Hand-over after the visit to the toy maker

They want a walking, talking toy robot that teaches children from two years up numbers and shapes. They sell through supermarkets and plan 60,000 a year. They assemble by hand on their own line and want head, limbs and drive built at side benches, then joined quickly.

What it must do:
- Speak and sing, light its eyes, walk forward, and move head, arms and legs.
- Have ten keys shaped as in their picture book: circle, rectangle, hexagon, star, rhombus, triangle, square, pentagon, oval and heart. One more key must be large enough to slap with an open hand.
- Walk at 25 mm/s or more on a smooth floor.
- Run on three AA cells (IEC LR6, up to 14.5 mm across and 50.5 mm long): 4.5 V, 3 W at most.

What it must fit:
- Their carton, 270 mm high, 180 wide and 135 deep inside, with the arms down, at whatever point of its walk it stops.
- 600 g at most, with cells.

What children do to it:
- They push or pull a foot in any direction with up to 50 N, also while it walks. Nothing may break or stay bent.
- They twist the head and lift the arms by hand. It must carry on afterwards.
- It falls over. Stood up again, it must walk.

Safety: EN 71-1 and EN 62115. Nothing that comes off without a tool may fit the small-parts cylinder, 31.7 mm across. The cells must need a tool, and whatever fastens their cover must stay with it when it is opened. No moving gap may catch a finger.

Colour: they want several colour schemes from the same tooling, without paint.

Cost: 6 euros ex works without cells, with tooling paid separately. They were firm on this figure.

**Design reasoning**

**What the floor and the child ask**

At the 600 g limit the robot weighs 5.9 N, so walking takes little force. The hard case is a child's 50 N on a foot, more than eight times the weight. The drive therefore has to yield, and what cannot yield has to be stiff.

**1. One motor for five moving members**

Separate motors for legs, arms and head would each need gears, a driver and wires, which 6 euros will not carry. One crankshaft, 113 mm above the floor, does it all, so the limbs always move in a fixed phase.
- Two eccentrics, 2.5 mm off centre and half a turn apart, swing two leg rockers about a hip pin 21 mm lower: asin(2.5/21) = 6.8 degrees each way.
- The top of each rocker works its arm through a fork, about 15 degrees each way, against the leg.
- A lobe on the left eccentric swings a third rocker, whose ball turns the head 18 degrees each way.

**2. Feet that roll instead of lifting**

Lifting a foot looks more like walking. But each shoe's inner edge is about 5 mm outside the robot's middle, so on one foot it would topple unless the body also swayed. Both feet stay down instead. Each has two 15 mm wheels that roll forward and lock backward on a pawl.
- The leg is 64 mm from hip to ankle, so each half turn gains 2 × 64 × sin 6.8° = 15 mm.
- A 24-tooth ratchet gives back at most π × 15/24 = 2 mm of that.
- A link 11 mm behind the rocker forms a parallelogram and keeps the sole level.
- A peg stops each pawl after 8 degrees of lift, so that it drops back after a fall. A skid 0.45 mm off the floor guards the heel.

**3. Four gear stages under an upright motor**

Torque needed at the crank:

| Member | Working | N mm |
|---|---|---|
| Legs | 0.5 friction × 5.9 N × 64/18.5 × 2.5 | 25 |
| Arms | estimated 10 N mm at each shoulder | 5 |
| Head | estimated 5 N mm at the neck | 2 |

A size 130 motor gives about 1 N mm at 8,500 rpm. Through 28/8 × 32/10 × 32/10 × 34/10 = 122 to 1, at 60%, that is 73 N mm at 70 rpm. Three stages, at 38 to 1, would give about 23 N mm, which is too little.

Lying across the chest, the motor's can and shaft would fill 34.5 of the gearbox's 38 mm inner width. The motor stands above the gears instead and drives a crown gear. Three gears run on 2 mm steel pins, the last one on the crankshaft, and the crank in plain greased bores.

**4. What gives way when a child holds on**

- **Drive:** a toothed clutch under a 15 N spring slips at an estimated 120 N mm. In mid-stride that is 48 N at the crank pin, or 14 to 18 N at the foot.
- **Legs:** at the end of a stride the crank is at dead centre and the clutch cannot help. Then 50 N at the ankle puts 50 × 64/20.9 = 153 N on the crank pin. The rocker, 12 mm wide and 2.95 thick, sees 153 × 16/71 = 34.5 MPa just above the hip. ABS yields at about 40, which is too close, so the rocker is of glass-filled nylon, which bears about 100 even when damp. Below the hip the leg's shells, screwed to the rocker, share the load. Stops in the torso at 8 degrees take a share in the direction of the stride.
- **Head:** its lever clips on the neck post and clicks out at about 45 N mm. Stops at 21 degrees click it home at the next step.
- **Arms:** a sprung detent with 40 notches lets a child raise them in 9 degree clicks.
- **Ankles:** the shoe rises as a ball inside the shin, which closes the gap behind the shin's edge.

**5. Cells in a pack on the back**

Between gearbox and torso wall 13 mm remain, and a cell needs 14.5. Cells in the legs would need wires through moving hips. So the pack sits outside, behind a door with two tabs and one captive screw.

**6. Keys, voice and wires**

Ten separate switches would be ten bought parts to solder. One silicone mat with carbon pills works straight on the board. A key makes contact after 0.7 mm; forced further, it lands on feet that spare the dome. The large key, 31 by 51 mm, is the crown of the head.

The slide switch has its off position in the middle. Six thin wires run through the 7 mm bore of the neck post, which is slit so that a ready-made loom can be laid in. Battery, motor and head leads have plugs and service loops, held in a trough above the gearbox.

**7. A piece for each colour**

Paint is ruled out, so torso, shield, toe caps, wrist bands and shoulder ovals are separate pieces. A new scheme is then a change of granulate.

**Making**

- Shells, keys, gearbox halves and neck rocker: injection moulded ABS. At 60,000 a year the tools pay. Head, torso and limbs have 1.8 mm walls and 1 degree of draft, and are split into halves so that most need no slides.
- Gears, eccentrics, hubs, neck post, wheels and pawls: moulded acetal, for low friction.
- Leg rockers and rear links: injection moulded nylon with 30% glass.
- Eye lenses: smoked polycarbonate.
- Key mat, crown dome and tyres: compression moulded silicone and rubber.
- Crankshaft: turned from 3 mm bar and knurled for the pressed parts.
- Battery contacts: stamped phosphor bronze. Springs: coiled steel wire. Crankshaft spacer: sawn brass tube. Boards: FR4.
- Bought: motor, speaker, switch, connectors, lamps, plain dowels for the steel pins, and 46 tapping screws, all but the door's in two sizes. Plain dowels and pieces common to left and right serve the cost aim.

**Assembly and service**

1. Build the gearbox with the right eccentric in it; press on the left one in a jig, then fit hip pin, link pin and neck rocker.
2. Build soles, shoes and legs; slide the legs on the pins.
3. Cement eye rings and wrist bands to their open shells and melt their lugs and pegs over inside. Close each arm round its hub, and the head on its post and loom.
4. Lay keys, mat and board in the face-down shield; screw it to the chest.
5. Fit the pack to the back and lay the back open side up. Screw in the drive.
6. Hook head and arms on their rockers and swing them into their half bearings.
7. Plug in the leads, stow the loops, and close the torso with five screws. Put in the cells and screw down the door.

For repair, the same five screws open the chest and the plugs free it.

**Check against the brief**

- Eleven keys, speaker, lamps and moving limbs and head: met. The board's circuit, with its voice chip and current limit, is still to be designed, so speech, song and lit eyes aren't shown yet.
- Speed: 31 to 35 mm/s by calculation; to be tested for slip, and for 25 mm/s with the current limit at work.
- Carton, 270 × 180 × 135: met, at 240 high, about 160 wide and about 120 deep at full stride, arms down.
- Mass: estimated at 460 to 520 g; to be weighed.
- Power: motor 0.4 A, speaker peaks 0.25 A, lamps 0.02 A; 0.67 × 4.5 = 3.02 W, just over the limit while it walks and talks, even without the voice chip's own draw; to be measured. While a child holds a leg, the motor would draw more. The board is therefore to sense the whole current and throttle the motor to hold it at 0.66 A, or 0.66 × 4.5 = 2.97 W, which may slow the walk. Fresh cells, at up to 1.6 V each, would make that 3.2 W, so the limit must be set lower or follow the voltage.
- 50 N on a foot: missed at the toe, whose tip is 60 mm ahead of the ankle and 25 below it, so 65 away. Pulled down and back there, it puts 50 × 65/11 = 295 N on the rear link. In ABS, with a 2 mm rib, the link would buckle at about 130, and a push at floor level alone brings 50 × 28/11 = 127. In damp glass-filled nylon, with a 3 mm rib, it bears π² × 6,000 × 29/64² = 420 N. The rocker is of the same nylon, to be tested for wear on the crank pins. But the gearbox's ABS sleeves round the hip and link pins carry at least as much as the link. What sleeves and pins bear, and how far they must grow, has to be worked out. Otherwise to be tested. The crankshaft's 2.8 mm knurled end sees 153 × 9.5/2.16 = 673 MPa if the acetal round it bears nothing, and drawn C45 yields at about 570. A sideways pull at floor level puts 50 × 92/6.3 = 730 MPa on the hip pin, too much for a plain dowel unless the rocker's top finds support. Shaft and pin must become thicker or harder, or their share of the load be worked out.
- Forced head and arms, and falls: provided for; to be tested.
- Small parts: nothing is meant to come off by hand, but toe caps rely on cement, and the tyres on their stretch and the edges of the sole's windows. Eye rings and wrist bands could choke a child if cement alone held them, so two lugs on each ring and a peg on each half band are also melted over behind their shells. A toe cap, about 45 mm wide, 35 high and 33 long, is too big for the cylinder. A tyre is a closed ring round an axle held at both ends, so only a torn one can come out. Pull tests decide.
- Cells of 14.5 by 50.5 mm: met; the bay is 45 wide for their 43.5, 14.9 deep and 55.6 long.
- Tool for the cells, captive screw: met; its 2.6 mm thread can't slip back through the door's 2.3 mm hole.
- Finger gaps: to be tested with probes at ankles, hips, shoulders and neck, and between the shoes, which pass about 9 mm apart. A gap that catches must be closed or widened.
- The rest of EN 71-1 and EN 62115: to be tested.
- Colours without paint: met.
- Bench-built groups: met; drive with legs, head and arms come ready-built, and seven screws join them in the torso.
- 6 euros: not costed, which must be done before tools are ordered. One motor, common pieces and plain pins serve it.

**A toe that asks more of the gearbox**

The model that follows has no stronger sleeves or pins yet. They hold up its release, the gearbox's tools and those of all that turns on the sleeves and pins: neck rocker, leg rockers, rear links and outer leg halves. The crankshaft likewise holds up clutch, eccentrics and output gear.

design.py (build123d, millimetres) builds the pieces and their assembly, and ends with product, the parts list, where each made piece names the folder of its shop programs. Its other words: bodies: what moves as one, the first standing still; joins: how the copies of a body hold; joints: a tree, each at 0 in the pose drawn; stops: copies that meet at the end of a range; loops: pins that close a linkage; couples: gears, screws, belts and cables; followers: pushed along until they touch; rolls: how it runs on the floor; springs: their two ends; cables: drawn only; order: each copy with the way it comes from, and how far; show: about six seconds of the product at work; along: threaded on before the wire is fixed; pushed: stays until it is moved on; bends: pressed aside as the other moves; yearly: how many are made in a year; spec: the ratings, loads, sizes and flows of such a product; drives: what moves each axis; tools: tool points with their payload. Part 1 of 4:

FILE: design.py
"""Walking, talking toy robot: one motor rocks the legs, swings the arms and turns the head."""
import math
from bisect import bisect
from collections import namedtuple
from functools import cache
from itertools import accumulate

from build123d import *


# Y is up in nearly every piece, and is the height above the floor in all but the arms and the small parts.
# Head, torso and keypad: X to the robot's left, Z forward. Limbs and gearbox: X backward, Z to the robot's left.
WALL = 1.8
THIN = 1.2  # ribs, flanges and small covers
DRAFT, RIB_DRAFT = 1.0, 0.6
SEAM = 0.05  # each half shell's rim stands back by this, so that its bosses meet first
PLAY = 0.25  # between mouldings that run on each other
SNUG = 0.05  # between mouldings that lie on each other
RUN, GEAR_PLAY = 0.15, 0.12  # of a link and of a gear on its steel pin
PRESS = 0.1  # of a knurled steel shaft in acetal; the knurl's crests add as much again
LEAD_IN = 0.3  # chamfer at the mouth of a bore and the tip of a pin
REACH = 60  # cutters and bosses run this far before they are trimmed

# Tapping screws for plastics, with the boss that takes the thread and the well that takes the head
Screw = namedtuple("Screw", "d length head pilot clear boss well floor")
BIG = Screw(2.6, 8, 4.9, 2.0, 2.9, 5.4, 5.6, 1.6)
SMALL = Screw(2.3, 6, 4.4, 1.8, 2.6, 4.6, 5.0, 1.4)
SOCKET = 1.0  # a boss enters the well of the other half by this

# ---- Head. Rows are (y, x0, x1, z0, z1, fullness)
HEAD = [(165, -27.5, 27.5, -27.5, 27.5, 2), (169, -28.5, 28.5, -28, 28.5, 2), (172, -33.5, 33.5, -30.5, 33, 2), (181, -42, 42, -36.5, 41, 2.05),
        (191, -46, 46, -40, 45, 2.1), (201, -47, 47, -41, 46, 2.1), (212, -45.5, 45.5, -38, 43.5, 2.1), (225, -39, 39, -28.5, 35, 2.1),
        (233, -27, 27, -16.5, 22.5, 2.1), (236, -11, 11, -6, 9, 2)]
HEAD_FLOOR = 167.2
EYE_X, EYE_Y = 18.5, 208
EYE_RING, EYE_LENS = (13.5, 15.4), (10.4, 12.3)  # half width and half height
RING_PROUD, RING_TILT, RING_BEVEL, LENS_PROUD, LENS_R = 1.1, 3, 1, 1.7, 27  # the ring leans out at the top, like a brow, and slopes in to the lens
EYE_CENTRE_Z, EYE_LOOKS = 41.2, (0.38, 0.18, 0.9)  # the skin in the middle of an eye, and the way the lens faces
LENS_WALL, DOT_D, DOT_PITCH = 1.5, 0.9, 2.2  # dimples in the lens's back scatter the light
EYE_LUG = 5  # width of the two lugs on each eye ring, drawn as moulded; they are melted over behind the face
NOSE_Y, NOSE_R, NOSE_TIP = 204, 3.8, 48.3
SMILE_HALF, SMILE_TOP, SMILE_LIP, SMILE_LOW = 7.5, 197, 195.3, 193.5
FACE_LINE = [(0, 177.5), (16, 178.3), (28, 182), (34.5, 193), (35.5, 207), (34, 220), (31, 232)]
GROOVE_W, GROOVE_DEEP = 0.8, 0.45
EAR_Y, EAR_R, EAR_SEAT = 201, 22, 34
EAR_DIAL_R, EAR_SPOKES = 13.5, 8
EAR_LEDGE = 3.5  # of the ring that backs an ear's rim
CROWN_HALF, CROWN_FRONT, CROWN_BACK = 15.5, 28, -23
CROWN_TOP, CROWN_R, CROWN_APEX_Z, CROWN_FOOT = 240, 52, 4, 223.5
CROWN_FLANGE, CROWN_SINKS = 17, 2.4  # half its flange's length, and its travel to the rests
CROWN_REST_X, CROWN_FRONT_REST_X = 8, 4.5  # two rests under each end of the key
HEAD_SCREWS = [(s * x, y, z) for s in (1, -1) for x, y, z in ((26, 183, 10), (26, 225, 2))]  # x, y, z of the joint
LAMP_Z, LAMP_CUP_R, LAMP_CUP_DEEP = 22, 11, 9
LAMP_SCREWS = [(0, 192), (0, 211.5)]
SHELF_Y, CROWN_BOARD = 217, (20, 22)  # the crown board's underside, width and depth
LAMP_LEADS = [(x, -8.8) for x in (4.5, 1.5, -4.5, -1.5)]  # solder holes in the crown board
SPEAKER_D, SPEAKER_Y, SPEAKER_Z, SPEAKER_H = 36, 199, -31.5, 5
SPEAKER_SCREW_X, CLAMP_SPRING = 24, 0.4
GRILLE_D, GRILLE_PITCH = 1.8, 4.5
NECK_D, NECK_BORE, NECK_FLANGE_D, NECK_SQUARE = 12, 7, 20, 13
NECK_BALL, NECK_BALL_Y = 4.4, 155  # on top of the neck rocker
LEVER_LOW, LEVER_H, LEVER_FLANGE_D, LEVER_SLOT = 152.7, 4, 16, (21.7, 25)  # the neck's lever; the ball runs between these radii
JAW, JAW_ROOT, JAW_WRAP = 1.5, 14, 140  # the lever's two spring jaws: thickness, length to the tooth, and how far they reach round the post
NECK_NOTCH, NECK_NOTCH_W, NECK_SLIT = 0.45, 1.2, 1  # the jaws' teeth click out at about 45 N mm; the wires go in by the slit
NECK_STOP, NECK_TAB, NECK_TAB_W, NECK_TAB_Y = 21, 15, 6, 161.3  # a head that is forced slips in its lever and meets its stops at this angle
NECK_FOOT, NECK_TOP, GROMMET_BORE = LEVER_LOW - 1.4, HEAD_FLOOR + WALL + 1.6, 2.6
LED_D = 5

# ---- Torso
TORSO = [(66, -14, 14, -11, 11, 2.2), (72, -28, 28, -22.5, 23, 2.3), (79, -38, 38, -29.5, 30, 2.7), (88, -44.5, 44.5, -32, 34, 3.2),
         (100, -45.8, 45.8, -32, 36, 3.2), (112, -45.3, 45.3, -32, 36.5, 3.1), (128, -43.5, 43.5, -32, 36.5, 3), (145, -39.5, 39.5, -31.5, 35.3, 3),
         (158, -36, 36, -30.5, 33.5, 2.8), (163.5, -33, 33, -29.8, 31, 2.35), (168, -27.5, 27.5, -27, 27.5, 2)]
CROTCH, DECK = 67.5, 166.1
CROTCH_HALF, GROIN = 6.3, 40  # the leg openings rise outward from here at this angle
SHOULDER_X, SHOULDER_Y, SHOULDER_TILT = 55.8, 145.3, 13  # where each arm's seam crosses its axis
COLLAR_R, COLLAR_Z = 20.5, -14.4  # along the shoulder axis, from the arm's seam
TORSO_SCREWS = [(0, 75.2, 6)] + [(s * x, y, z) for s in (1, -1) for x, y, z in ((37, 108, 4), (28, 161.3, -1.1))]  # x, y, z of the joint
WELL_MOUTH, WELL_MOUTH_D = (30.2, 163.2, -9.5), 4.4  # the upper screws' wells open into a scoop in each shoulder
EYELET, EYELET_R, EYELET_HOLE = (34.7, 156.6, -18.5), 3, 2.4  # behind each shoulder, for the carton's ties
SHIELD_SCREWS = [(0, 87.5, 30), (17, 158.6, 26.5), (-17, 158.6, 26.5)]  # x, y, z under the head
PACK_SCREWS = [(s * 17, y, z) for s in (1, -1) for y, z in ((85.2, -28.3), (152.8, -27.2))]  # x, y, z under the head
WIRE_HOLES = [(s * 15, y) for s, y in ((1, 146), (-1, 95.5))]  # for the battery leads
FENCE_X, FENCE_Y, FENCE_FRONT = {1: 19, -1: 21}, (126, 148), 14  # two walls keep the leads' loops from the rockers
ROOF_X, ROOF_Y = 6, 140.5  # and a roof keeps them from the neck's lever
KEEPER_Y = 105.8  # the ribs that keep the legs on their pins

# ---- Shield and keys
SHIELD_TIP, SHIELD_BELLY, SHIELD_HIP = (0, 79.8), (21.5, 94.5), (36.6, 113)
SHIELD_WAIST, SHIELD_CORNER, SHIELD_EAR, SHIELD_NOTCH = (31.3, 137), (28.3, 161.8), (10.8, 163), (8, 156.8)
SHIELD_APEX_Y, SHIELD_APEX_Z, SHIELD_R_ACROSS, SHIELD_R_ALONG = 113, 41.2, 110, 230
SHIELD_WALL, SHIELD_SKIRT, SHIELD_BASE_Z = 2, 1.4, 20
KEYS = {"circle": (-19.6, 147.4), "rectangle": (0, 147.4), "hexagon": (19.6, 147.4),
        "star": (-23.3, 132), "rhombus": (-8, 132), "triangle": (8, 130.8), "square": (23.3, 132),
        "pentagon": (-24, 115.4), "oval": (0, 115.4), "heart": (24, 115.4)}
KEY_PROUD, KEY_TRAVEL, KEY_FLANGE = 2, 0.95, 0.7
KEY_STEM_D, KEY_FOOT_D, KEY_SINKS = 2.6, 1.3, 1.5  # a stem presses the dome; feet stop a key that is forced or pressed at its edge
KEY_FEET = {"circle": (20, 260), "rectangle": (20, 160, 200, 340), "hexagon": (180, 300), "star": (18, 90, 234, 306), "rhombus": (90, 270),
            "triangle": (90, 210, 330), "square": (135, 225, 315), "pentagon": (18, 90, 234, 306), "oval": (25, 155, 205, 335), "heart": (140, 270)}  # round each outline
SLIDER_Y, SLIDER_D, SLIDER_STEP, SLIDER_Z, SLIDER_TOP = 100, 7, 2.5, 35.8, 45
BOARD, BOARD_Z = 1.2, 29.4  # thickness, and its back
BOARD_OUTLINE = [(13, 94), (29.5, 110), (29.5, 124), (24.5, 154)]  # its left half
BOARD_SCREWS = [(s * 14, y) for s in (1, -1) for y in (107, 138.8)]
MAT, MAT_Y, DOME_D, DOME_H, DOME_TOP, PLUNGER_D = 0.8, 131.4, 8, 2.6, 3, 4  # the mat's thickness and middle, and its domes
VENT_W, VENT_DEEP = 1, 0.3  # air channels under the domes
MAT_CORNER = 4.7  # from the upper corner domes to the mat's edge, which their keys' flanges pass
PILL_D, PILL_H = 3, 0.5  # conductive carbon rubber
PRELOAD = 0.25  # each dome is squeezed by this, so that its key doesn't rattle
DOME_PEG_X, DOME_PEG_D = 6, 1.5
SWITCH_BODY, SWITCH_LEVER = (14, 6.5, 5), (2, 2, 5)
Header = namedtuple("Header", "pins pitch width depth height")
PH, ZH, ZH_PAIR = Header(2, 2, 7.9, 5, 6.6), Header(6, 1.5, 12, 3.7, 5.9), Header(2, 1.5, 6, 3.7, 5.9)  # JST PH and ZH sockets
SOCKETS = {"battery": (16, 150, PH), "motor": (-16, 150, PH), "head": (0, 150, ZH)}  # on the board's back
CROWN_SOCKETS = {"crown": (0, 7.5, ZH), "speaker": (0, 0.5, ZH_PAIR)}  # under the crown board
PLUG_PROUD, PLUG_GRIP, LEAD_D, SIGNAL_D = 1.4, 0.04, 1.2, 0.8  # 26 and 30 AWG wire

# ---- Battery pack; its bay takes three IEC LR6 (AA) cells
PACK_HALF, PACK_LOW, PACK_HIGH, PACK_BACK, PACK_BEVEL = 25.5, 82, 160, -50.5, (10, 4.5)
PACK_WALL, BAY_FLOOR = 1.6, -34
CELL_D, CELL_L, CELL_PITCH = 14.3, 50.3, 14.8
BAY_LOW, BAY_HIGH, BAY_HALF = 93, 148.6, 22.5
DOOR_SCREW_Y, DOOR_TABS, DOOR_WELL, DOOR_LUG_D = 88, (-9, 9), 2.2, 7.6
CAPTIVE, WAIST_D, WAIST_L = BIG._replace(length=10, clear=2.3, well=5.2), 1.9, 3  # the door's screw, whose thread can't slip back through the door
STRIP, CONTACT_W, CONTACT_H, CONTACT_SLOT, TAIL_W, TAIL_L = 0.3, 11, 13.5, 0.6, 3, 4.5
TONGUE_W, TONGUE_L, TONGUE_BEND, TONGUE_R, TONGUE_GAP, TONGUE_ROOT = 2.4, 2.2, 25, 1, 0.6, 4.75
BARB = [(0, 0.6), (0.3, 2), (0, 2.3)]  # out from a contact's edge, and up from its foot
CELL_SPRING_WIRE, CELL_SPRING_D, CELL_SPRING_COILS, CELL_SPRING_FREE = 0.5, 4.8, 3, 6.1  # 3.5 to 7 N on the middle of the minus ends of cells of 49.2 to 50.5

# ---- Arms, round the shoulder axis. Rows are (x, y, lean forward, radius, outward bulge)
DRUM_R, DRUM_BACK = 18.4, -14
CAP_AT, CAP_TILT, CAP_OVAL = (0, -1, 8.3), 11, (10.8, 14.5)
INSERT_OVAL, INSERT_PROUD = (7.7, 10.3), 2.6
ARM = [(0, -7, -8, 12.4, 6.5), (1.2, -16, -4, 12.8, 9.4), (1.5, -24, 10, 13.1, 12.5), (-0.8, -30.5, 26, 13.1, 13.1),
       (-6.5, -37, 40, 12.2, 12.2), (-12, -42.5, 44, 11, 11), (-17, -47.6, 44, 10.4, 10.4)]
ELBOW_RIBS = [(1.4, -24.2, 10), (0.5, -27.6, 18), (-1, -30.9, 26)]
WRIST, FOREARM = (-13, -43.5), 44  # the band's middle, and the forearm's lean
CUFF_R, BAND_R, BAND_W = 11.5, 12.7, 6.2
BAND_PEG_D, BAND_PEG_END = 3, 7.4  # each half band's peg, drawn as moulded; it is melted over inside the arm
FIST = [(-21.5, -6, 6, -4, 4, 2.4), (-19.5, -9.3, 9.3, -7, 7, 2.4), (-15, -11.3, 11.3, -9.8, 9.8, 2.4), (-9, -11.5, 11.5, -10.4, 10.4, 2.4), (-2, -9.4, 9.4, -9, 9, 2.2)]
FINGERS = [(-7.9, 8), (-2.7, 9.4), (2.7, 9.4), (7.9, 8)]  # place across the fist, and radius
KNUCKLES = -14.5  # from the wrist
ARM_SCREWS = [(1.5, -21.5, 3), (-6, -36.5, 2)]
ARM_DOWEL = (0, 15)
HUB_D, HUB_STEP_D, HUB_FLANGE_D, HUB_STUB_D, HUB_SQUARE = 16, 10, 23, 10, 6
HUB_LEVER, HUB_PIN_D, HUB_STUB_END, HUB_PIN_END = 15, 4.6, -25.5, -33
DETENT_D, DETENT_H, LEAF_R, LEAF_W, LEAF = 17, 2.9, 10.8, 2.4, 1.5
NOTCHES, NOTCH_DEEP, LEAF_PRELOAD = 40, 0.5, 0.3  # the arm clicks on at about 55 N mm
ARM_SET = {1: 3, -1: 6}
ARM_RANGE = {"left": (-115.5, 163.5), "right": (-121.5, 152.5)}  # up in front and up behind, until it meets the head

# ---- Legs, round the plane of their seam
LEG_X, HIP, ANKLE = 30, 92, 28
LINK_X, PLATE = 11, 3  # the rear link's pins behind the rocker's, and their thickness
THIGH = [(15, -21, 16, -18.5, 18, 2.5), (30, -23, 20, -20, 19, 2.5), (42, -24, 21, -20.5, 19.3, 2.4), (56, -24.5, 22, -21, 18.8, 2.4),
         (64, -24.5, 22.5, -21.3, 18.2, 2.4), (72, -24, 22.5, -19, 18, 2.4), (80, -23.5, 22.5, -14.5, 17.9, 2.4), (89, -22, 21.5, -11, 17, 2.3),
         (97, -18, 18, -9, 13.6, 2.2), (105, -10, 10, -6, 9, 2)]
HIP_R, HIP_OUT, HIP_IN, HIP_TUCK = 25.5, 12.8, -23.3, 5
KNEE, KNEE_BAND, KNEE_PROUD = 49, 13, 2.4
KNEE_CAP = ((-15.8, 52), 14.2, 13.8)
ANKLE_BOSS, ANKLE_BOSS_R, ANKLE_BOSS_Z = (-5, 30), 12.5, 9.7
LOBE_R, SHIN_EDGE, SHIN_FRONT_EDGE = 13, 35.9, 31.3
HIP_SCREW, HIP_WELL = (-12.5, 92, 4), BIG._replace(well=7.2)
SHIN_SCREWS = [(-12.5, 38.5, -PLATE / 2), (0, 62, -PLATE / 2)]
LEG_DOWEL = (17.3, 57)
ROCKER_HUB, HIP_BOSS_D = 2.5, 7.6  # the outer half rides on the hip pin beside the rocker
ROCKER_W, ROCKER_FILLET = 12, 4  # from the shin to the fork, and at the root of the thigh screw's arm
HIP_STOP, STOP_Y, STOP_REACH = 8, 98.4, 21  # a leg that is forced meets its stops at this angle and height, from so far before or behind the hip
STOP_OUT, STOP_TOP, LUG_R = 1.6, {1: 114, -1: KEEPER_Y + THIN / 2}, 24.2  # the stops from the leg's seam, their tops in front and behind, and the lugs' radius
FORK_TOP, FORK_LIFT = 2.4, 5.3  # a rocker's fork ends so far above its arm's pin, which comes in from so high

# ---- Shoes. Rows run from toe to heel: (x, -height, height, z0, z1, fullness), from the top of the sole
SHOE = [(x, -h, h, -w, w, n) for x, h, w, n in ((-59.5, 3.5, 3, 2), (-58.5, 10.5, 8, 2.1), (-56, 18, 13.7, 2.2), (-51, 26, 19.7, 2.3), (-43, 32, 24, 2.3),
        (-34, 33.8, 25.3, 2.3), (-22, 33.5, 24.7, 2.4), (-8, 33, 23.7, 2.8), (6, 33, 24, 3.2), (17, 33, 22.5, 3.4), (24.5, 31, 15.5, 3.2), (27.5, 25, 6, 2.8))]
SOLE_TOP, SOLE_LOW = 6, 1.2
SCOOP, SCOOP_R, TOWER_Z = (-7.5, 34), 19.5, 12.8
INSTEP = [(-36, 55), (-27.7, 25.5), (-9, 25.5), (-6, 30.5), (19, 30.5), (32, 26), (32, 55)]  # stays 3 under the shin's edges
ANKLE_BALL, ANKLE_BALL_R = (-0.9, ANKLE), 19.8  # the shin's edges slide over it, so that no finger gets under them
BALL_TOP = [(-32, 55), (-32, 31.7), (5, 31.7), (9, 36.5), (32, 36.5), (32, 55)]  # inside the shin
ARCH = [(-21, SOLE_LOW - 0.5), (-6, 4), (1, 4), (3.5, SOLE_LOW - 0.5)]  # under the sole, in front of the heel
CAP_SEAM_W, CAP_SEAM_DEEP = 0.5, 0.25
CAP_BORDER = [(-33.5, 3), (-32.6, 10), (-30, 17), (-24.4, 22.8), (-15, 25), (-2, 27)]  # seen from 45 degrees off the toe
SIDE_PADS = [(-46.5, 11.5, 19), (-45.5, 18.3, 15)]  # x, y, length
HEEL_RIBS = (17, 24)
SHOE_SCREWS = [(-28, 13, 9), (17, 21.3, 4)]
CAP_PEG_X, CAP_PEG_D = -40, 4
WHEELS, WHEEL_D, RIM_D, TYRE_W = (-39, 13), 15, 9.8, 5
SKID, SKID_HALF, SKID_LOW = (22, 27.7), 4, 0.45  # under the heel, against a backward fall
RATCHET_R, RATCHET_ROOT, RATCHET_TEETH, RATCHET_W = 5.8, 5, 24, 3
PAWL_AT, BOGIE_Z = (-11, 3.5), 6.2  # the pawl's pin from the axle; the inside of the sole's cheeks
PAWL_BACK, PAWL_REST, PAWL_LIFT = 8, 1, 8  # its back above the axle; its angle on a tooth's foot, and at its stop
PAWL_STOP_X, PAWL_STOP_D = 9, 2.4  # behind the pawl's pin
AXLE_D, AXLE_L, PAWL_PIN_L, PIN_D, ANKLE_PIN_L = 2, 16, 24, 3, 20
HIP_PIN_D, HIP_PIN_L, LINK_PIN_L = 4, 85, 70  # a leg finds the long pin first, then the short one, then the crank pin
PIN_GRIP, PIN_SEAT = 0.05, 2.8  # both are pressed into straight seats of the gearbox's right half

# ---- Gearbox
MODULE, SHIFT, BACKLASH = 0.5, 0.3, 0.08
PINION_TIP, WHEEL_TIP, ROOT, MOTOR_ROOT = 0.95, 1.1, 1.4, 1.25  # in modules: long teeth stay in mesh through the bearings' play
CROWN_TOOTH, LAST_CLOSER = 1.1, 0.05  # the crown's teeth stand so high; the last centres are closed by the journals' play
MOTOR_TEETH, CROWN_TEETH, PINION_TEETH, WHEEL_TEETH, OUTPUT_TEETH = 8, 28, 10, 32, 34
CRANK, THROW, NECK_LEAD, SHAFT_D, KNURL_D, SHAFT_L = 113, 2.5, 60, 3, 2.8, 46
CROWN_AT = (-14, 105)
CASE_SPLIT, CASE_HALF, CASE_WALL = -8, 20.5, 1.5
CASE_FRONT, CASE_BACK, CASE_LOW, CASE_HIGH = -25, 17, 87, 124.5
CASE_OUTLINE = [(-6, CASE_LOW), (CASE_BACK, CASE_LOW), (CASE_BACK, CASE_HIGH), (CASE_FRONT, CASE_HIGH), (CASE_FRONT, CASE_LOW + 9)]
CASE_SCREWS, TOWER_SCREW = [(-11, 93.6, CASE_SPLIT), (10.5, 118, CASE_SPLIT)], (-1.4, 134, CASE_SPLIT)
CASE_EARS = [(130, 12), (83.3, 4)]  # y and z of the screws that hold it to the torso
CASE_EAR, CASE_EAR_X, POST_RIB, REST = 2.4, 16.7, 7, 1.4  # an ear's thickness and back; the reach and thickness of its post's ribs
MOTOR_FACE, MOTOR_L, MOTOR_D, MOTOR_FLATS, MOTOR_TAG = 117, 25, 20, 15, 6.8  # a 130 motor
GEAR_W, PINION_W, GEAR_HUB, GEAR_HUB_D, GEAR_STEP, GEAR_Z, GEAR_PIN_L = 2.5, 4.5, 4, 3.7, 4.2, -3, 24
BOSS_TIP_D, BOSS_TAPER = 3.4, 15  # the third pin's bosses taper under the teeth of the wheels beside them
OUTPUT_Z, OUTPUT_W, OUTPUT_HUB, CLUTCH_R, CLUTCH_W, CLUTCH_RIDGE = 5.4, 2.8, 2, 6, 3, 0.55  # the output gear has 1.4 of room to slip back in
JOURNAL_D, JOURNAL_Z, LOBE_D, LOBE_W, CRANK_PIN_D = 8, 16.8, 16, 3.6, 5
JOURNAL_PLAY = 0.2  # before the knurl swells the journal
SLEEVE_D, HUB_END, SPACER_D, SPACER_BORE = 7, 5, 4, 3.2
WASHER, WASHER_D, WASHER_Z = 0.5, 7, -5.5  # ISO 7089 M3
PIN_CHAMFER = 0.3
SPRING_WIRE, SPRING_D, SPRING_COILS, SPRING_FREE = 0.7, 5, 9, 15.7  # 15 N: the clutch slips at about 0.12 N m
CRANK_POSE = 30


# ================================================================ Sculpted bodies and moulded features
def section(y, x0, x1, z0, z1, n, slope):
    """The outline at height y: x0 to x1 wide on the parting, z0 to z1 deep. n: 2 an ellipse, 3 full. Both halves lean in by slope."""
    x, half, edges = (x0 + x1) / 2, (x1 - x0) / 2, []
    for high in (z1, z0):
        lean = min(slope * abs(high), 0.6 * half)
        turns = [k * math.pi / 400 for k in range(401)]
        rise = [abs(math.sin(t)) ** (2 / n) if 0 < k < 400 else 0 for k, t in enumerate(turns)]
        fine = [(x + (half - lean * r) * math.copysign(abs(math.cos(t)) ** (2 / n), math.cos(t)), y, high * r) for t, r in zip(turns, rise)]
        run = [0, *accumulate(map(math.dist, fine, fine[1:]))]
        spots = [(bisect(run, s := run[-1] * k / 12) - 1, s) for k in range(1, 12)]
        points = [Vector(fine[i]) + (Vector(fine[i + 1]) - fine[i]) * ((s - run[i]) / (run[i + 1] - run[i])) for i, s in spots]
        ways = [Vector(-lean, 0, way * high).normalized() * (run[-1] / 12) for way in (1, -1)]
        edges.append(Edge.make_spline([Vector(fine[0]), *points, Vector(fine[-1])], ways, parameters=list(range(13)), scale=False))
    return Wire(edges)


def even(rows, count):
    """Rows at even steps, on curves that pass through the given ones and never overshoot them."""
    steps = [math.hypot(b[0] - a[0], max(abs(v - u) for u, v in zip(a[1:5], b[1:5]))) for a, b in zip(rows, rows[1:])]
    rates = [[(v - u) / h for u, v in zip(a, b)] for a, b, h in zip(rows, rows[1:], steps)]
    slopes = [rates[0], *([2 * p * q / (p + q) if p * q > 0 else 0 for p, q in zip(a, b)] for a, b in zip(rates, rates[1:])), rates[-1]]
    out = []
    for i in range(count):
        s, k = i * sum(steps) / (count - 1), 0
        while k < len(steps) - 1 and s > steps[k]:
            s, k = s - steps[k], k + 1
        t, h = s / steps[k], steps[k]
        out.append([(1 + 2 * t) * (1 - t) ** 2 * a + t * (1 - t) ** 2 * h * p + t * t * (3 - 2 * t) * b + t * t * (t - 1) * h * q
                    for a, b, p, q in zip(rows[k], rows[k + 1], slopes[k], slopes[k + 1])])
    return out


def body(rows, inset=0.0, count=14):
    """A smooth solid along Y through rows (y, x0, x1, z0, z1, n); its skin lies inset under the one that the rows give."""
    rows, wires = even(rows, count), []
    for k, (y, x0, x1, z0, z1, n) in enumerate(rows):
        a, b = rows[max(k - 1, 0)], rows[min(k + 1, count - 1)]
        leans = [math.atan2((b[i] - a[i]) * way, b[0] - a[0]) for i, way in ((1, -1), (2, 1), (3, -1), (4, 1))]
        mean = sum(leans) / 4
        d0, d1, d2, d3 = (inset * (1 - math.sin(mean) * math.sin(t)) / math.cos(t) for t in leans)
        steep = min(1 / math.cos(max(map(abs, leans[:2]))), 4)
        wires.append(section(y + inset * math.sin(mean), x0 + d0, x1 - d1, z0 + d2, z1 - d3, n, lean(steep, DRAFT)))
    return Solid.make_loft(wires)


def lean(height, degrees=RIB_DRAFT):
    return abs(height) * math.tan(math.radians(degrees))


def polar(radius, degrees):
    return radius * math.cos(math.radians(degrees)), radius * math.sin(math.radians(degrees))


def peg(x, y, d, z0, z1, draft=RIB_DRAFT):
    """A round boss or core pin at x, y: d across at z0, and wider by its draft at z1."""
    plane = Plane((x, y, z0), x_dir=(1, 0, 0), z_dir=(0, 0, z1 - z0))
    if not draft:
        return Solid.make_cylinder(d / 2, abs(z1 - z0), plane)
    return Solid.make_cone(d / 2, d / 2 + math.copysign(lean(z1 - z0, abs(draft)), draft), abs(z1 - z0), plane)


def lead_in(x, y, d, z, way):
    """The chamfer at z of a bore d across that opens toward way."""
    return peg(x, y, d - LEAD_IN, z - way * 1.5 * LEAD_IN, z + way * LEAD_IN / 10, 45)


def rib(x0, x1, y0, y1, z0, z1, draft=RIB_DRAFT):
    """A rib or pocket of these sizes at z0, wider by its draft at z1."""
    grow = math.copysign(lean(z1 - z0, abs(draft)), draft)
    ends = [Wire.make_polygon([(min(x0, x1) - g, y0 - g, z), (max(x0, x1) + g, y0 - g, z), (max(x0, x1) + g, y1 + g, z), (min(x0, x1) - g, y1 + g, z)])
            for z, g in ((z0, 0), (z1, grow))]
    return Solid.make_loft(ends, ruled=True)


def slab(y0, y1, half=REACH, draft=RIB_DRAFT):
    """What lies between two heights; both faces lean in from the parting, for draft."""
    drop = lean(half, draft)
    outline = [(y0, 0), (y0 + drop, half), (y1 - drop, half), (y1, 0), (y1 - drop, -half), (y0 + drop, -half)]
    return Solid.extrude(Face(Wire.make_polygon([(-4 * REACH, y, z) for y, z in outline])), (8 * REACH, 0, 0))


def oval(x, y, half_x, half_y, z0=0, z1=REACH):
    """An elliptic prism along Z."""
    return Solid.extrude(Face(Wire([Edge.make_ellipse(half_x, half_y, Plane((x, y, z0)))])), (0, 0, z1 - z0))


def egg(at, long, wide, turn=0):
    """A spheroid with semi-axes long and wide; its axis lies in XY, turn degrees from X."""
    with BuildPart() as spheroid:
        with BuildSketch():
            Ellipse(long, wide)
            split(bisect_by=Plane.XZ)
        revolve(axis=Axis.X)
    return spheroid.solid().moved(Location(at, (0, 0, turn)))


def prism(outline, z0, z1, draft=RIB_DRAFT):
    """A face of the XY plane drawn from z0 to z1, and narrower by its draft at z1."""
    if draft < 0:
        return prism(grown(outline, lean(z1 - z0, -draft)), z1, z0, -draft)
    solid = Solid.extrude_taper(outline if outline.normal_at().Z > 0 else -outline, (0, 0, abs(z1 - z0)), draft)
    return (solid if z1 > z0 else solid.mirror(Plane.XY)).moved(Pos(Z=z0))


def grown(outline, by, kind=Kind.INTERSECTION):
    """A face that is larger all round."""
    return Face(outline.outer_wire().offset_2d(by, kind)) if by else outline


def polygon(points):
    """A face of the XY plane through points that run anticlockwise."""
    return Face(Wire.make_polygon([Vector(*p) for p in points]))


def cone_of(outline, shrink, z0, z1):
    """An outline round the origin drawn from z0 to z1, where it has shrunk by that share."""
    return Solid.make_loft([outline.moved(Pos(Z=z0)), outline.scale(1 - shrink, about=(0, 0, 0)).moved(Pos(Z=z1))], ruled=True)


def mirrored(piece, plane=Plane.XY):
    with BuildPart() as twin:
        add(piece)
        mirror(about=plane, mode=Mode.REPLACE)
    return twin.part


def side_of(shape, side):
    """The half of a shell that lies on that side of the seam."""
    return shape.split(Plane.XY.offset(side * SEAM), Keep.TOP if side > 0 else Keep.BOTTOM)


def within(skin, features):
    """Bosses and ribs, trimmed so that they end inside the wall."""
    return [solid for feature in features for solid in (feature & skin).solids()]


def post(screw, x, y, z, way, length=REACH):
    """The cored boss that takes a screw coming from the side way (1 or -1); its end face is at z."""
    return peg(x, y, screw.boss, z, z - way * length) - peg(x, y, screw.pilot, z, z - way * length, -RIB_DRAFT) - lead_in(x, y, screw.pilot, z, way)


def well(screw, x, y, z, way, length=REACH):
    """The boss on the screw head's side, with room for the socket that locates the post."""
    return peg(x, y, screw.well + 2 * THIN, z - way * SOCKET, z + way * length)


def well_hole(screw, x, y, z, way, length=REACH):
    """The head's well, the shank's hole and the post's socket."""
    return [peg(x, y, screw.well, z + way * screw.floor, z + way * (length + 1)), peg(x, y, screw.clear, z - way, z + way * 2 * screw.floor, 0),
            peg(x, y, screw.boss + 2 * SNUG, z, z - way * 2 * SOCKET, 5)]


# ================================================================ Head
@cache
def head_skin(inset=0.0):
    return body(HEAD, inset, 20)


@cache
def head_body(inset=0.0):
    """The head with its flat floor."""
    return head_skin(inset) & slab(HEAD_FLOOR + inset, CROWN_TOP + 10)


def crown_outline(grow=0.0):
    """The crown key seen from above, in XZ."""
    half, front, back = CROWN_HALF + grow, CROWN_FRONT + grow, CROWN_BACK - grow
    return section(0, -half, half, back, front, 2.7, lean(1, DRAFT))


def crown_prism(grow, y0, y1):
    return Solid.extrude(Face(crown_outline(grow)).moved(Pos(Y=y0)), (0, y1 - y0, 0))


def ear_prism(radius, x0, x1, draft=0.0):
    return peg(0, 0, 2 * radius, x0, x1, draft).moved(Plane.YZ.location * Pos(EAR_Y, 0))


def head_openings():
    """For the crown key, the two ears and the neck post's square."""
    grip = NECK_SQUARE / 2 + SNUG
    neck = slab(-grip, grip, grip, 2).moved(Pos(Y=HEAD_FLOOR) * Rot(Z=90)) & slab(HEAD_FLOOR - 20, HEAD_FLOOR + 5)
    return [crown_prism(PLAY, CROWN_FOOT - 2, CROWN_TOP + 30), neck, *(ear_prism(EAR_R, s * (EAR_SEAT + 1), s * 2 * REACH) for s in (1, -1))]


@cache
def head_shell():
    return head_body().cut(head_body(WALL)).cut(*head_openings())


def ear_seats(side):
    """Half rings, tied to the shell all round, that back the ears' rims."""
    plates = [rib(s * (EAR_SEAT - 0.3 - THIN), s * (EAR_SEAT - 0.3), HEAD_FLOOR, CROWN_TOP, side * SEAM, side * REACH) for s in (1, -1)]
    return [plate - ear_prism(EAR_R - EAR_LEDGE, -REACH, REACH) for plate in plates]


def crown_stops(side):
    """The crown key's flange lies under these; pressed at one end, the key tilts about the other."""
    low = CROWN_FOOT + THIN + lean(CROWN_FLANGE)
    return [rib(s * (CROWN_HALF + 0.9), s * (CROWN_HALF + 0.9 + THIN), low, CROWN_TOP, side * SEAM, side * REACH) for s in (1, -1)]


def make_face_shell():
    with BuildPart() as face:
        add(side_of(head_shell(), 1))
        with BuildSketch(Plane.XY.offset(2 * SEAM)) as lines:  # the line round the face, and the smile
            with BuildLine():
                Spline(*[(-x, y) for x, y in FACE_LINE[:0:-1]], *FACE_LINE)
            trace(line_width=GROOVE_W)
            with BuildLine():
                ThreePointArc((-SMILE_HALF, SMILE_TOP), (0, SMILE_LIP), (SMILE_HALF, SMILE_TOP))
                ThreePointArc((-SMILE_HALF, SMILE_TOP), (0, SMILE_LOW), (SMILE_HALF, SMILE_TOP))
            make_face()
        engraving = extrude(amount=REACH, mode=Mode.PRIVATE)
        add(engraving - head_skin(GROOVE_DEEP), mode=Mode.SUBTRACT)
        with BuildSketch(Plane.XY.offset(NOSE_TIP - 3.2)):  # nose
            with Locations((0, NOSE_Y)):
                RegularPolygon(NOSE_R + 0.5, 6)
        extrude(amount=3.2, taper=14)
        fillet(face.edges().group_by(Axis.Z)[-1], 0.6)
        add(peg(0, NOSE_Y, NOSE_R, NOSE_TIP - WALL, LAMP_Z, 3), mode=Mode.SUBTRACT)
        add([oval(s * EYE_X, EYE_Y, *(r + THIN + 2 * SNUG for r in EYE_LENS)) for s in (1, -1)], mode=Mode.SUBTRACT)
        posts = [post(BIG, *at, -1) for at in HEAD_SCREWS] + [post(SMALL, x, y, LAMP_Z + THIN, -1) for x, y in LAMP_SCREWS]
        gussets = [rib(x - 0.5, x + 0.5, y + 1.5, y + 7, LAMP_Z + THIN + PLAY, REACH) for x, y in LAMP_SCREWS]
        rests = [rib(x - THIN / 2, x + THIN / 2, SHELF_Y - 3, CROWN_FOOT - CROWN_SINKS, LAMP_Z + THIN + PLAY, REACH) for x in (CROWN_FRONT_REST_X, -CROWN_FRONT_REST_X)]  # under the key
        add(within(head_body(WALL / 2), posts + gussets + rests + crown_stops(1) + ear_seats(1)))
    return face.part


def grille():
    return [(0, SPEAKER_Y)] + [Vector(*polar(ring * GRILLE_PITCH, k * 60 / ring)) + (0, SPEAKER_Y) for ring in (1, 2, 3) for k in range(6 * ring)]


def make_rear_head():
    with BuildPart() as head:
        add(side_of(head_shell(), -1))
        seat = peg(0, SPEAKER_Y, SPEAKER_D + 2 * THIN + 0.3, SPEAKER_Z + 1.5, -REACH).cut(
            peg(0, SPEAKER_Y, SPEAKER_D + 0.3, SPEAKER_Z, 0), peg(0, SPEAKER_Y, SPEAKER_D - 3, -REACH - 1, 0))
        posts = [post(SMALL, s * SPEAKER_SCREW_X, SPEAKER_Y, SPEAKER_Z + SPEAKER_H, 1) for s in (1, -1)]
        steps = ((SHELF_Y - 0.8, CROWN_FOOT - CROWN_SINKS, -CROWN_BOARD[1] / 2 - PLAY), (SHELF_Y + 2, CROWN_TOP, CROWN_BACK - 1))
        rests = [rib(x - THIN / 2, x + THIN / 2, *step, -REACH) for x in (CROWN_REST_X, -CROWN_REST_X) for step in steps]  # behind the crown board, under the key
        wells = [well(BIG, *at, -1) for at in HEAD_SCREWS]
        add(within(head_body(WALL / 2), [seat, *rests, *posts, *crown_stops(-1), *wells, *ear_seats(-1)]))
        add([hole for at in HEAD_SCREWS for hole in well_hole(BIG, *at, -1)], mode=Mode.SUBTRACT)
        with BuildSketch(Plane.XY.offset(SPEAKER_Z)):  # grille
            with Locations(*grille()):
                Circle(GRILLE_D / 2)
        extrude(amount=-20, mode=Mode.SUBTRACT)
    return head.part


@cache
def make_left_ear():
    with BuildPart() as ear:
        add(ear_prism(EAR_R - SNUG, EAR_SEAT, REACH, -RIB_DRAFT) & head_skin())
        add(ear_prism(EAR_R + 2, EAR_SEAT, REACH, -DRAFT) & head_skin(WALL + 0.1))
        add(ear_prism(EAR_R - THIN, EAR_SEAT - 1, REACH, -DRAFT) & head_skin(WALL), mode=Mode.SUBTRACT)
        with BuildSketch(Plane.YZ.offset(EAR_SEAT)):  # a cog's outline, engraved
            with Locations((EAR_Y, 0)):
                for grow, mode in ((0, Mode.ADD), (-GROOVE_W, Mode.SUBTRACT)):
                    Circle(EAR_DIAL_R + grow, mode=mode)
                    with PolarLocations(EAR_DIAL_R, EAR_SPOKES):
                        Rectangle(6 + 2 * grow, 3 + 2 * grow, mode=mode)
        engraving = extrude(amount=20, mode=Mode.PRIVATE)
        add(engraving - head_skin(GROOVE_DEEP), mode=Mode.SUBTRACT)
    return ear.part


def eye_prism(sizes, grow=0.0):
    return oval(EYE_X, EYE_Y, sizes[0] + grow, sizes[1] + grow)


def eye_cone(sizes, grow=0.0):
    """As eye_prism at the root of the eye, with draft toward the front."""
    ends = [Wire([Edge.make_ellipse(*(r + grow - lean(z, DRAFT) for r in sizes), Plane((EYE_X, EYE_Y, 25 + z)))]) for z in (0, 30)]
    return Solid.make_loft(ends, ruled=True)


def eye_blocks(near, far, half):
    """On both sides of an eye, from near to far outside the lens's edge."""
    return [rib(EYE_X + s * (EYE_LENS[0] + near), EYE_X + s * (EYE_LENS[0] + far), EYE_Y - half, EYE_Y + half, 0, REACH, 0) for s in (1, -1)]


@cache
def make_left_eye_ring():
    brow = head_skin(-RING_PROUD).rotate(Axis((0, EYE_Y - EYE_RING[1], EYE_CENTRE_Z), (1, 0, 0)), RING_TILT)
    with BuildPart() as ring:
        add((eye_cone(EYE_RING) & brow) - head_skin(-SNUG / 2))
        add((eye_prism(EYE_LENS, THIN + SNUG) & head_skin(-RING_PROUD / 2)) - head_skin(WALL))
        add(eye_prism(EYE_LENS), mode=Mode.SUBTRACT)
        front = ring.faces().filter_by(GeomType.BSPLINE).sort_by(Axis.Z)[-1]
        fillet(front.outer_wire().edges(), 0.7)
        chamfer(front.inner_wires()[0].edges(), RING_BEVEL)
        add([(block & head_skin(WALL / 2)) - head_skin(WALL + THIN) for block in eye_blocks(SNUG, 1, EYE_LUG / 2)])  # lugs
    return ring.part


LENS_CENTRE = Vector(EYE_X, EYE_Y, EYE_CENTRE_Z) + Vector(EYE_LOOKS).normalized() * (LENS_PROUD - LENS_R)


def lens_ball(inset=0.0):
    return Solid.make_sphere(LENS_R - inset, Plane(LENS_CENTRE, x_dir=(0, 0, -1), z_dir=(0, 1, 0)))


def lens_dots():
    """Conical dimples in rows, all over the lens's back."""
    wide, high = (half - THIN - 1.2 * DOT_D for half in EYE_LENS)
    steps = [k * DOT_PITCH for k in range(-5, 6)]
    spots = [Vector(EYE_X + x, EYE_Y + y, LENS_CENTRE.Z) for x in steps for y in steps if math.hypot(x / wide, y / high) < 1]
    depths = [LENS_CENTRE.Z + math.sqrt((LENS_R - LENS_WALL) ** 2 - (at - LENS_CENTRE).length ** 2) for at in spots]
    return [Solid.make_cone(DOT_D, DOT_D / 5, DOT_D * 1.2, Plane((at.X, at.Y, z - DOT_D * 0.8))) for at, z in zip(spots, depths)]


@cache
def make_left_eye_lens():
    with BuildPart() as lens:
        add((eye_cone(EYE_LENS, SNUG) & lens_ball()) - head_skin(WALL + THIN / 2))
        flange = eye_prism(EYE_LENS, 2.2).cut(*eye_blocks(-0.7, 3, EYE_LUG / 2 + 0.8))  # notched for the ring's lugs
        add((flange & head_skin(WALL + SNUG)) - head_skin(WALL + THIN))
        add(eye_cone(EYE_LENS, SNUG - THIN) & lens_ball(LENS_WALL), mode=Mode.SUBTRACT)
        add(lens_dots(), mode=Mode.SUBTRACT)
    return lens.part


def make_right_ear():
    return mirrored(make_left_ear(), Plane.YZ)


def make_right_eye_ring():
    return mirrored(make_left_eye_ring(), Plane.YZ)


def make_right_eye_lens():
    return mirrored(make_left_eye_lens(), Plane.YZ)


def crown_body(inset):
    foot, top = (crown_outline(-inset - lean(y - CROWN_FOOT)).moved(Pos(Y=y)) for y in (CROWN_FOOT - bool(inset), CROWN_TOP + 1))
    dome = Solid.make_sphere(CROWN_R - inset, Plane((0, CROWN_TOP - CROWN_R, CROWN_APEX_Z), x_dir=(0, -1, 0), z_dir=(1, 0, 0)))
    return Solid.make_loft([foot, top], ruled=True) & dome


def make_crown_key():
    with BuildPart() as key:
        add(crown_body(0))
        fillet(key.faces().filter_by(GeomType.SPHERE).edges(), 1)
        with BuildSketch(Plane.ZX.offset(CROWN_FOOT)):  # flange that keeps it in
            Rectangle(2 * CROWN_FLANGE, 2 * CROWN_HALF + 5)
        extrude(amount=THIN)
        add(crown_body(1.5), mode=Mode.SUBTRACT)
        stem = [rib(-a, a, -b, b, CROWN_FOOT, CROWN_TOP - 0.8).moved(Plane.ZX.location) for a, b in ((2.5, 0.5), (0.5, 2.5))]
        add(stem)  # presses the dome
    return key.part


def make_lamp_carrier():
    width, depth = CROWN_BOARD
    with BuildPart() as carrier:
        with BuildSketch(Plane.XY.offset(LAMP_Z)):
            with Locations((0, (LAMP_SCREWS[0][1] + SHELF_Y) / 2)):
                RectangleRounded(width + 4, SHELF_Y - LAMP_SCREWS[0][1] + 7, 2)
            with Locations(*LAMP_SCREWS):
                Circle(SMALL.clear / 2, mode=Mode.SUBTRACT)
        extrude(amount=THIN)
        add(rib(-width / 2 - THIN, width / 2 + THIN, SHELF_Y - THIN, SHELF_Y + BOARD + THIN, -depth / 2, LAMP_Z))  # rails for the crown board
        for s in (1, -1):  # gussets under the rails
            ends = ((-4, SHELF_Y - THIN + 0.2, THIN / 2), (LAMP_Z + THIN / 2, EYE_Y - 8, THIN / 2 + 0.3))
            add(Solid.make_loft([Wire.make_polygon([(s * width / 2 + dx, y, z) for dx, y in ((-half, low), (half, low), (half, SHELF_Y), (-half, SHELF_Y))]) for z, low, half in ends], ruled=True))
        add(rib(-width / 2 - 2 * SNUG, width / 2 + 2 * SNUG, SHELF_Y, SHELF_Y + BOARD + 2 * SNUG, depth / 2, -depth), mode=Mode.SUBTRACT)
        add(rib(-width / 2 + 1.5, width / 2 - 1.5, SHELF_Y - 3, SHELF_Y + 5, LAMP_Z, -depth), mode=Mode.SUBTRACT)
        add([rib(s * 3, s * (3 + THIN), LAMP_SCREWS[0][1] - 3, SHELF_Y - 0.5, LAMP_Z - 6, LAMP_Z) for s in (1, -1)])  # stiffeners
        add(rib(-width / 2, width / 2, SHELF_Y - THIN, SHELF_Y - 0.1, LAMP_Z - 8, LAMP_Z))
        with Locations(*[(s * EYE_X, EYE_Y, LAMP_Z + THIN) for s in (1, -1)]):  # reflectors
            Cone(LED_D / 2 + 2 * THIN, LAMP_CUP_R + THIN, LAMP_CUP_DEEP, align=(Align.CENTER, Align.CENTER, Align.MAX))
            Cone(LED_D / 2 + THIN, LAMP_CUP_R - 0.4, LAMP_CUP_DEEP - THIN, align=(Align.CENTER, Align.CENTER, Align.MAX), mode=Mode.SUBTRACT)
            Cylinder((LED_D + RUN) / 2, 2 * LAMP_CUP_DEEP + 1, mode=Mode.SUBTRACT)
    return carrier.part


def make_speaker_clamp():
    with BuildPart() as clamp:
        with BuildSketch():
            SlotCenterToCenter(2 * SPEAKER_SCREW_X, 9)
            with GridLocations(2 * SPEAKER_SCREW_X, 0, 2, 1):
                Circle(SMALL.clear / 2, mode=Mode.SUBTRACT)
        extrude(amount=SMALL.floor)
        add(peg(0, 0, 7, -CLAMP_SPRING, 0, 0))  # the strap bends by this pad, so that the speaker can't buzz
    return clamp.part


def make_neck_post():
    upright, low, high = Plane.ZX.location, LEVER_LOW - RUN, LEVER_LOW + LEVER_H + RUN
    with BuildPart() as neck:
        add(peg(0, 0, NECK_D, NECK_FOOT - 1, HEAD_FLOOR + 5, 0).moved(upright) & slab(NECK_FOOT + 0.2, HEAD_FLOOR + WALL + THIN, NECK_D))
        for y0, y1 in ((DECK - WALL - PLAY - 1.5, DECK - WALL - PLAY), (DECK + SNUG / 2, HEAD_FLOOR - SNUG / 2), (HEAD_FLOOR + WALL + SNUG, NECK_TOP)):
            add(peg(0, 0, NECK_FLANGE_D, y0 - 1, y1 + 1, 0).moved(upright) & slab(y0, y1, NECK_FLANGE_D))
        for y0, y1 in ((NECK_FOOT, low), (high, high + THIN)):  # the lever lies between these
            add(peg(0, 0, LEVER_FLANGE_D, y0 - 1, y1 + 1, 0).moved(upright) & slab(y0, y1, NECK_FLANGE_D))
        half = NECK_SQUARE / 2
        add([rib(-half, half, HEAD_FLOOR - 0.5, HEAD_FLOOR + WALL + 0.5, 0, s * half, -2) for s in (1, -1)])
        add([rib(-NECK_TAB, -NECK_D / 2 + 1, NECK_TAB_Y, DECK - WALL - PLAY - 0.1, 0, s * NECK_TAB_W / 2, -RIB_DRAFT) for s in (1, -1)])  # runs between the stops
        with BuildSketch(Plane.ZX.offset(low)):  # a notch for each jaw's tooth
            add([jaw_tooth(NECK_D / 2 - NECK_NOTCH, NECK_D / 2 + 0.1).moved(Rot(Z=turn)) for turn in (90, 270)])
        extrude(amount=high - low, mode=Mode.SUBTRACT)
        add([neck_passage(), rib(-NECK_SLIT / 2, NECK_SLIT / 2, NECK_FOOT - 1, NECK_TOP + 1, -NECK_BORE / 4, -NECK_FLANGE_D)], mode=Mode.SUBTRACT)
    return neck.part


def jaw_tooth(tip, foot):
    """A tooth on +Y that points at the neck's axis, with 45 degree flanks."""
    half = NECK_NOTCH_W / 2
    return polygon([(-half, tip), (half, tip), (half + foot - tip, foot), (-half - foot + tip, foot)])


def make_neck_lever():
    """Clips on the neck post from the side. A head that is forced clicks out of its jaws, and the stops click it home at the next step."""
    inner = (NECK_D + PLAY) / 2
    middle, (near, far) = inner + JAW / 2, LEVER_SLOT
    with BuildPart() as lever:
        with BuildSketch(Plane.XY.offset(LEVER_H / 2)):
            with BuildLine():
                Line((JAW_ROOT + 1, middle), (0, middle))
                CenterArc((0, 0), middle, 90, JAW_WRAP - 90)
                CenterArc((0, 0), middle, 0, 38)  # saddle
            trace(line_width=JAW)
            with Locations(polar(middle, JAW_WRAP)):
                Circle(JAW / 2)
            add(jaw_tooth(NECK_D / 2 - NECK_NOTCH - LEAF_PRELOAD, inner + 0.3))
            Polygon((middle, 0), (near, 0), (near, NECK_BALL / 2 + 1), (JAW_ROOT + 2.5, NECK_BALL / 2 + 1), (JAW_ROOT + 2.5, inner + JAW),
                    (JAW_ROOT, inner + JAW), (JAW_ROOT, THIN), (middle, THIN), align=None)
            mirror(about=Plane.XZ)
            with Locations(((near + far) / 2, 0)):  # slot for the rocker's ball
                SlotCenterToCenter(far - near, NECK_BALL + PLAY + 3.6)
                SlotCenterToCenter(far - near, NECK_BALL + PLAY, mode=Mode.SUBTRACT)
            with Locations((JAW_ROOT + 2.7, 0)):  # cores out the root
                Circle(1, mode=Mode.SUBTRACT)
        extrude(amount=LEVER_H / 2, both=True)
    return lever.part


def neck_passage():
    return peg(0, 0, NECK_BORE, NECK_FOOT - 2, HEAD_FLOOR + 20).moved(Plane.ZX.location)


# ================================================================ Torso
def shoulder(side):
    """The shoulder axis as Z of a place in the torso, with Y up; side is 1 on the robot's left."""
    out = polar(1, SHOULDER_TILT)
    return Plane((side * SHOULDER_X, SHOULDER_Y, 0), x_dir=(0, 0, -side), z_dir=(side * out[0], out[1], 0)).location


def across(z0, z1):
    """A layer square to a shoulder axis, with draft toward the torso's front and back."""
    return slab(z0, z1).moved(Plane((0, 0, 0), x_dir=(0, 1, 0), z_dir=(1, 0, 0)).location)


@cache
def torso_skin(inset=0.0):
    return body(TORSO, inset, 18)


def leg_openings():
    drop, far = lean(REACH), (REACH, CROTCH + lean(REACH - CROTCH_HALF, GROIN))
    outline = [(CROTCH_HALF - 10, CROTCH - lean(10, GROIN)), (REACH, CROTCH - 10), far]
    return [Solid.make_loft([Wire.make_polygon([(s * x, y + drop * abs(k), k * REACH) for x, y in outline]) for k in (-1, 0, 1)], ruled=True) for s in (1, -1)]


@cache
def torso_body(inset=0.0):
    collar = peg(0, 0, 2 * (COLLAR_R - inset), COLLAR_Z + 1, COLLAR_Z - 11, 0) & across(COLLAR_Z - 20, COLLAR_Z - inset)
    return (torso_skin(inset) & slab(CROTCH + inset, DECK - inset)).fuse(*(collar.moved(shoulder(s)) for s in (1, -1)))


def split_bore(d, z0, z1):
    """A bearing along Z that the seam halves at x = 0; each half has a lead-in."""
    lips = polygon([(0, -d / 2 - 0.6), (1.5, 0.4 - d / 2), (1.5, d / 2 - 0.4), (0, d / 2 + 0.6), (-1.5, d / 2 - 0.4), (-1.5, 0.4 - d / 2)])
    return peg(0, 0, d, z0, z1, 0).fuse(Solid.extrude(lips.moved(Pos(Z=z0)), (0, 0, z1 - z0)))

def torso_bores():
    """The bearings of the neck post and the two arm hubs, and room in the floor for the hips."""
    neck = split_bore(NECK_D + PLAY, DECK - 5, DECK + 20).moved(Plane.ZX.location)
    hips = [rib(s * CROTCH_HALF, s * (CROTCH_HALF + 4), CROTCH - 1, CROTCH + 2 * WALL, way * 12.5, 0) for s in (1, -1) for way in (1, -1)]
    return [neck, *hips, *(split_bore(HUB_D + PLAY, COLLAR_Z - 4, 20).moved(shoulder(s)) for s in (1, -1))]


@cache
def torso_shell():
    return torso_body().cut(torso_body(WALL)).cut(*leg_openings(), *torso_bores())


def hub_bearings(side):
    """Ribs that carry the inner ends of the arm hubs."""
    ribs = []
    for s in (1, -1):
        blade = rib(HUB_STUB_END + 0.7, HUB_STUB_END + 0.7 + THIN, -7, 8, side * SEAM, side * REACH).moved(Rot(Y=-90))
        blade = blade if s > 0 else blade.mirror(Plane.YZ)
        ribs.append((blade - split_bore(HUB_STUB_D + PLAY, -REACH, 0)).moved(shoulder(s)))
    return ribs


def neck_stop(side):
    """Takes the twist of a head that is forced, once the neck's lever has let go."""
    x, z, _ = Vector(NECK_TAB, NECK_TAB_W / 2).rotate(Axis.Z, NECK_STOP)  # the tab's corner
    return rib(-x - 0.8, 1.2 - x, NECK_TAB_Y, DECK, side * z, side * REACH)


def hip_stops(side):
    """A rib over each leg's lug takes the load of a forced leg off its rocker and the crank."""
    x = LEG_X + STOP_OUT
    return [rib(s * (x - REST / 2), s * (x + REST / 2), STOP_Y, STOP_TOP[side], side * STOP_REACH, side * REACH) for s in (1, -1)]


def both_sides(half):
    """A whole outline from its left half, which is given from the bottom up."""
    return half + [(-x, y) for x, y in half[::-1]]


def torso_window():
    """Behind the shield, for the board."""
    return prism(grown(polygon(both_sides(BOARD_OUTLINE)), 0.5), 20, REACH, -DRAFT)


def make_torso_front():
    with BuildPart() as front:
        add(side_of(torso_shell(), 1))
        posts = [post(BIG, *at, -1) for at in TORSO_SCREWS]
        seats = [peg(x, y, SMALL.head + 2, z, REACH) for x, y, z in SHIELD_SCREWS]
        ties = [rib(x - 2, x + 2, y + 1.5, DECK, SEAM, REACH) for x, y, _ in TORSO_SCREWS if y > SHOULDER_Y]
        add(within(torso_body(WALL / 2), [*posts, *ties, *seats, *hub_bearings(1), neck_stop(1), *hip_stops(1)]))
        add([torso_window(), peg(*KEYS["circle"], 16, 20, REACH, 0)], mode=Mode.SUBTRACT)  # and room for the circle key's flange
        add([peg(x, y, SMALL.boss + 0.6, z + SMALL.floor, REACH, 2) for x, y, z in SHIELD_SCREWS], mode=Mode.SUBTRACT)
        add([peg(x, y, SMALL.clear, z - 1, z + 3, 0) for x, y, z in SHIELD_SCREWS], mode=Mode.SUBTRACT)
    return front.part


def eyelet(side):
    x, y, z = EYELET
    with BuildPart() as lug:
        with BuildSketch(Plane.ZX.offset(y - 2)):
            with Locations((z, side * x)):
                Circle(EYELET_R)
            Polygon([(u, side * v) for u, v in ((z, x + EYELET_R), (z - EYELET_R, x - 0.5), (z - EYELET_R + 0.5, x - 8), (-11, x - 8), (-11, x + EYELET_R + 0.15))][::side], align=None)
        extrude(amount=4)
    return (lug.solid() & slab(y - 1.3, y + 1.3)) - torso_body(WALL / 2)


def eyelet_hole(side):
    x, y, z = EYELET
    return peg(z, side * x, EYELET_HOLE, y - 1.3, DECK + 20, 0).moved(Plane.ZX.location)


def well_mouths():
    x, y, z = WELL_MOUTH
    return [peg(s * x, y, WELL_MOUTH_D, z, -REACH) for s in (1, -1)]


def wire_trough():
    """Holds the leads' service loops above the gearbox, clear of all that moves."""
    fences = [rib(s * x, s * (x + THIN), *FENCE_Y, FENCE_FRONT, -REACH) for s, x in FENCE_X.items()]
    return [*fences, rib(ROOF_X, FENCE_X[1] + 0.5, ROOF_Y, ROOF_Y + THIN, FENCE_FRONT, -REACH)]


def leg_keepers():
    """A rib on each side screw's well keeps that leg's rocker on its pin; its nose is the lead-in."""
    x, _, z = TORSO_SCREWS[1]
    face = LEG_X + PLATE / 2 + PLAY
    ends = ((z + SOCKET, face + 1, 0), (z - 1, face, 0.03), (-REACH, face - lean(REACH), lean(REACH)))
    return [Solid.make_loft([Wire.make_polygon([(s * u, y, at) for u, y in ((near, KEEPER_Y - g), (x - 2, KEEPER_Y - g), (x - 2, KEEPER_Y + THIN + g), (near, KEEPER_Y + THIN + g))])
                             for at, near, g in ends], ruled=True) for s in (1, -1)]


def make_torso_rear():
    with BuildPart() as rear:
        add(side_of(torso_shell(), -1))
        wells = [well(BIG, *at, -1) for at in TORSO_SCREWS]
        seats = [peg(x, y, SMALL.head + 2.4, z, -REACH) for x, y, z in PACK_SCREWS]
        posts, back = [post(BIG, x, y, -CASE_EAR_X - SNUG, 1) for y, x in CASE_EARS], -CASE_BACK - SNUG
        rests = [rib(CASE_SPLIT - REST / 2, CASE_SPLIT + REST / 2, HIP + 8, CRANK + 8, back, -REACH)]  # behind the gearbox
        for y, x in CASE_EARS:  # three ribs on each post
            rests += [rib(x + s * BIG.pilot, x + s * POST_RIB, y - REST / 2, y + REST / 2, back, -REACH) for s in (1, -1)]
            rests.append(rib(x - REST / 2, x + REST / 2, *sorted(y + math.copysign(far, CRANK - y) for far in (BIG.pilot, 2 * POST_RIB)), back, -REACH))
        add(within(torso_body(WALL / 2), [*wells, *seats, *posts, *rests, *wire_trough(), *leg_keepers(), *hub_bearings(-1), neck_stop(-1), *hip_stops(-1)]))
        add([eyelet(s) - eyelet_hole(s) for s in (1, -1)])
        add([hole for at in TORSO_SCREWS for hole in well_hole(BIG, *at, -1)] + well_mouths(), mode=Mode.SUBTRACT)
        add([peg(x, y, SMALL.boss + PLAY, z - SMALL.floor, -REACH, 2) for x, y, z in PACK_SCREWS], mode=Mode.SUBTRACT)
        add([peg(x, y, SMALL.clear, z + 1, z - 3, 0) for x, y, z in PACK_SCREWS], mode=Mode.SUBTRACT)
        add([peg(x, y, 6, -20, -REACH, 0) for x, y in WIRE_HOLES], mode=Mode.SUBTRACT)
    return rear.part


# ================================================================ Shield, keys and board
def shield_face(inset=0.0):
    """The shield's front is part of a ring; this solid lies inset behind it."""
    centre = Plane((0, SHIELD_APEX_Y, SHIELD_APEX_Z - SHIELD_R_ALONG), x_dir=(0, 0, -1), z_dir=(1, 0, 0))
    return Solid.make_torus(SHIELD_R_ALONG - SHIELD_R_ACROSS, SHIELD_R_ACROSS - inset, centre)


def shield_z(x, y):
    return SHIELD_APEX_Z - x ** 2 / (2 * SHIELD_R_ACROSS) - (y - SHIELD_APEX_Y) ** 2 / (2 * SHIELD_R_ALONG)
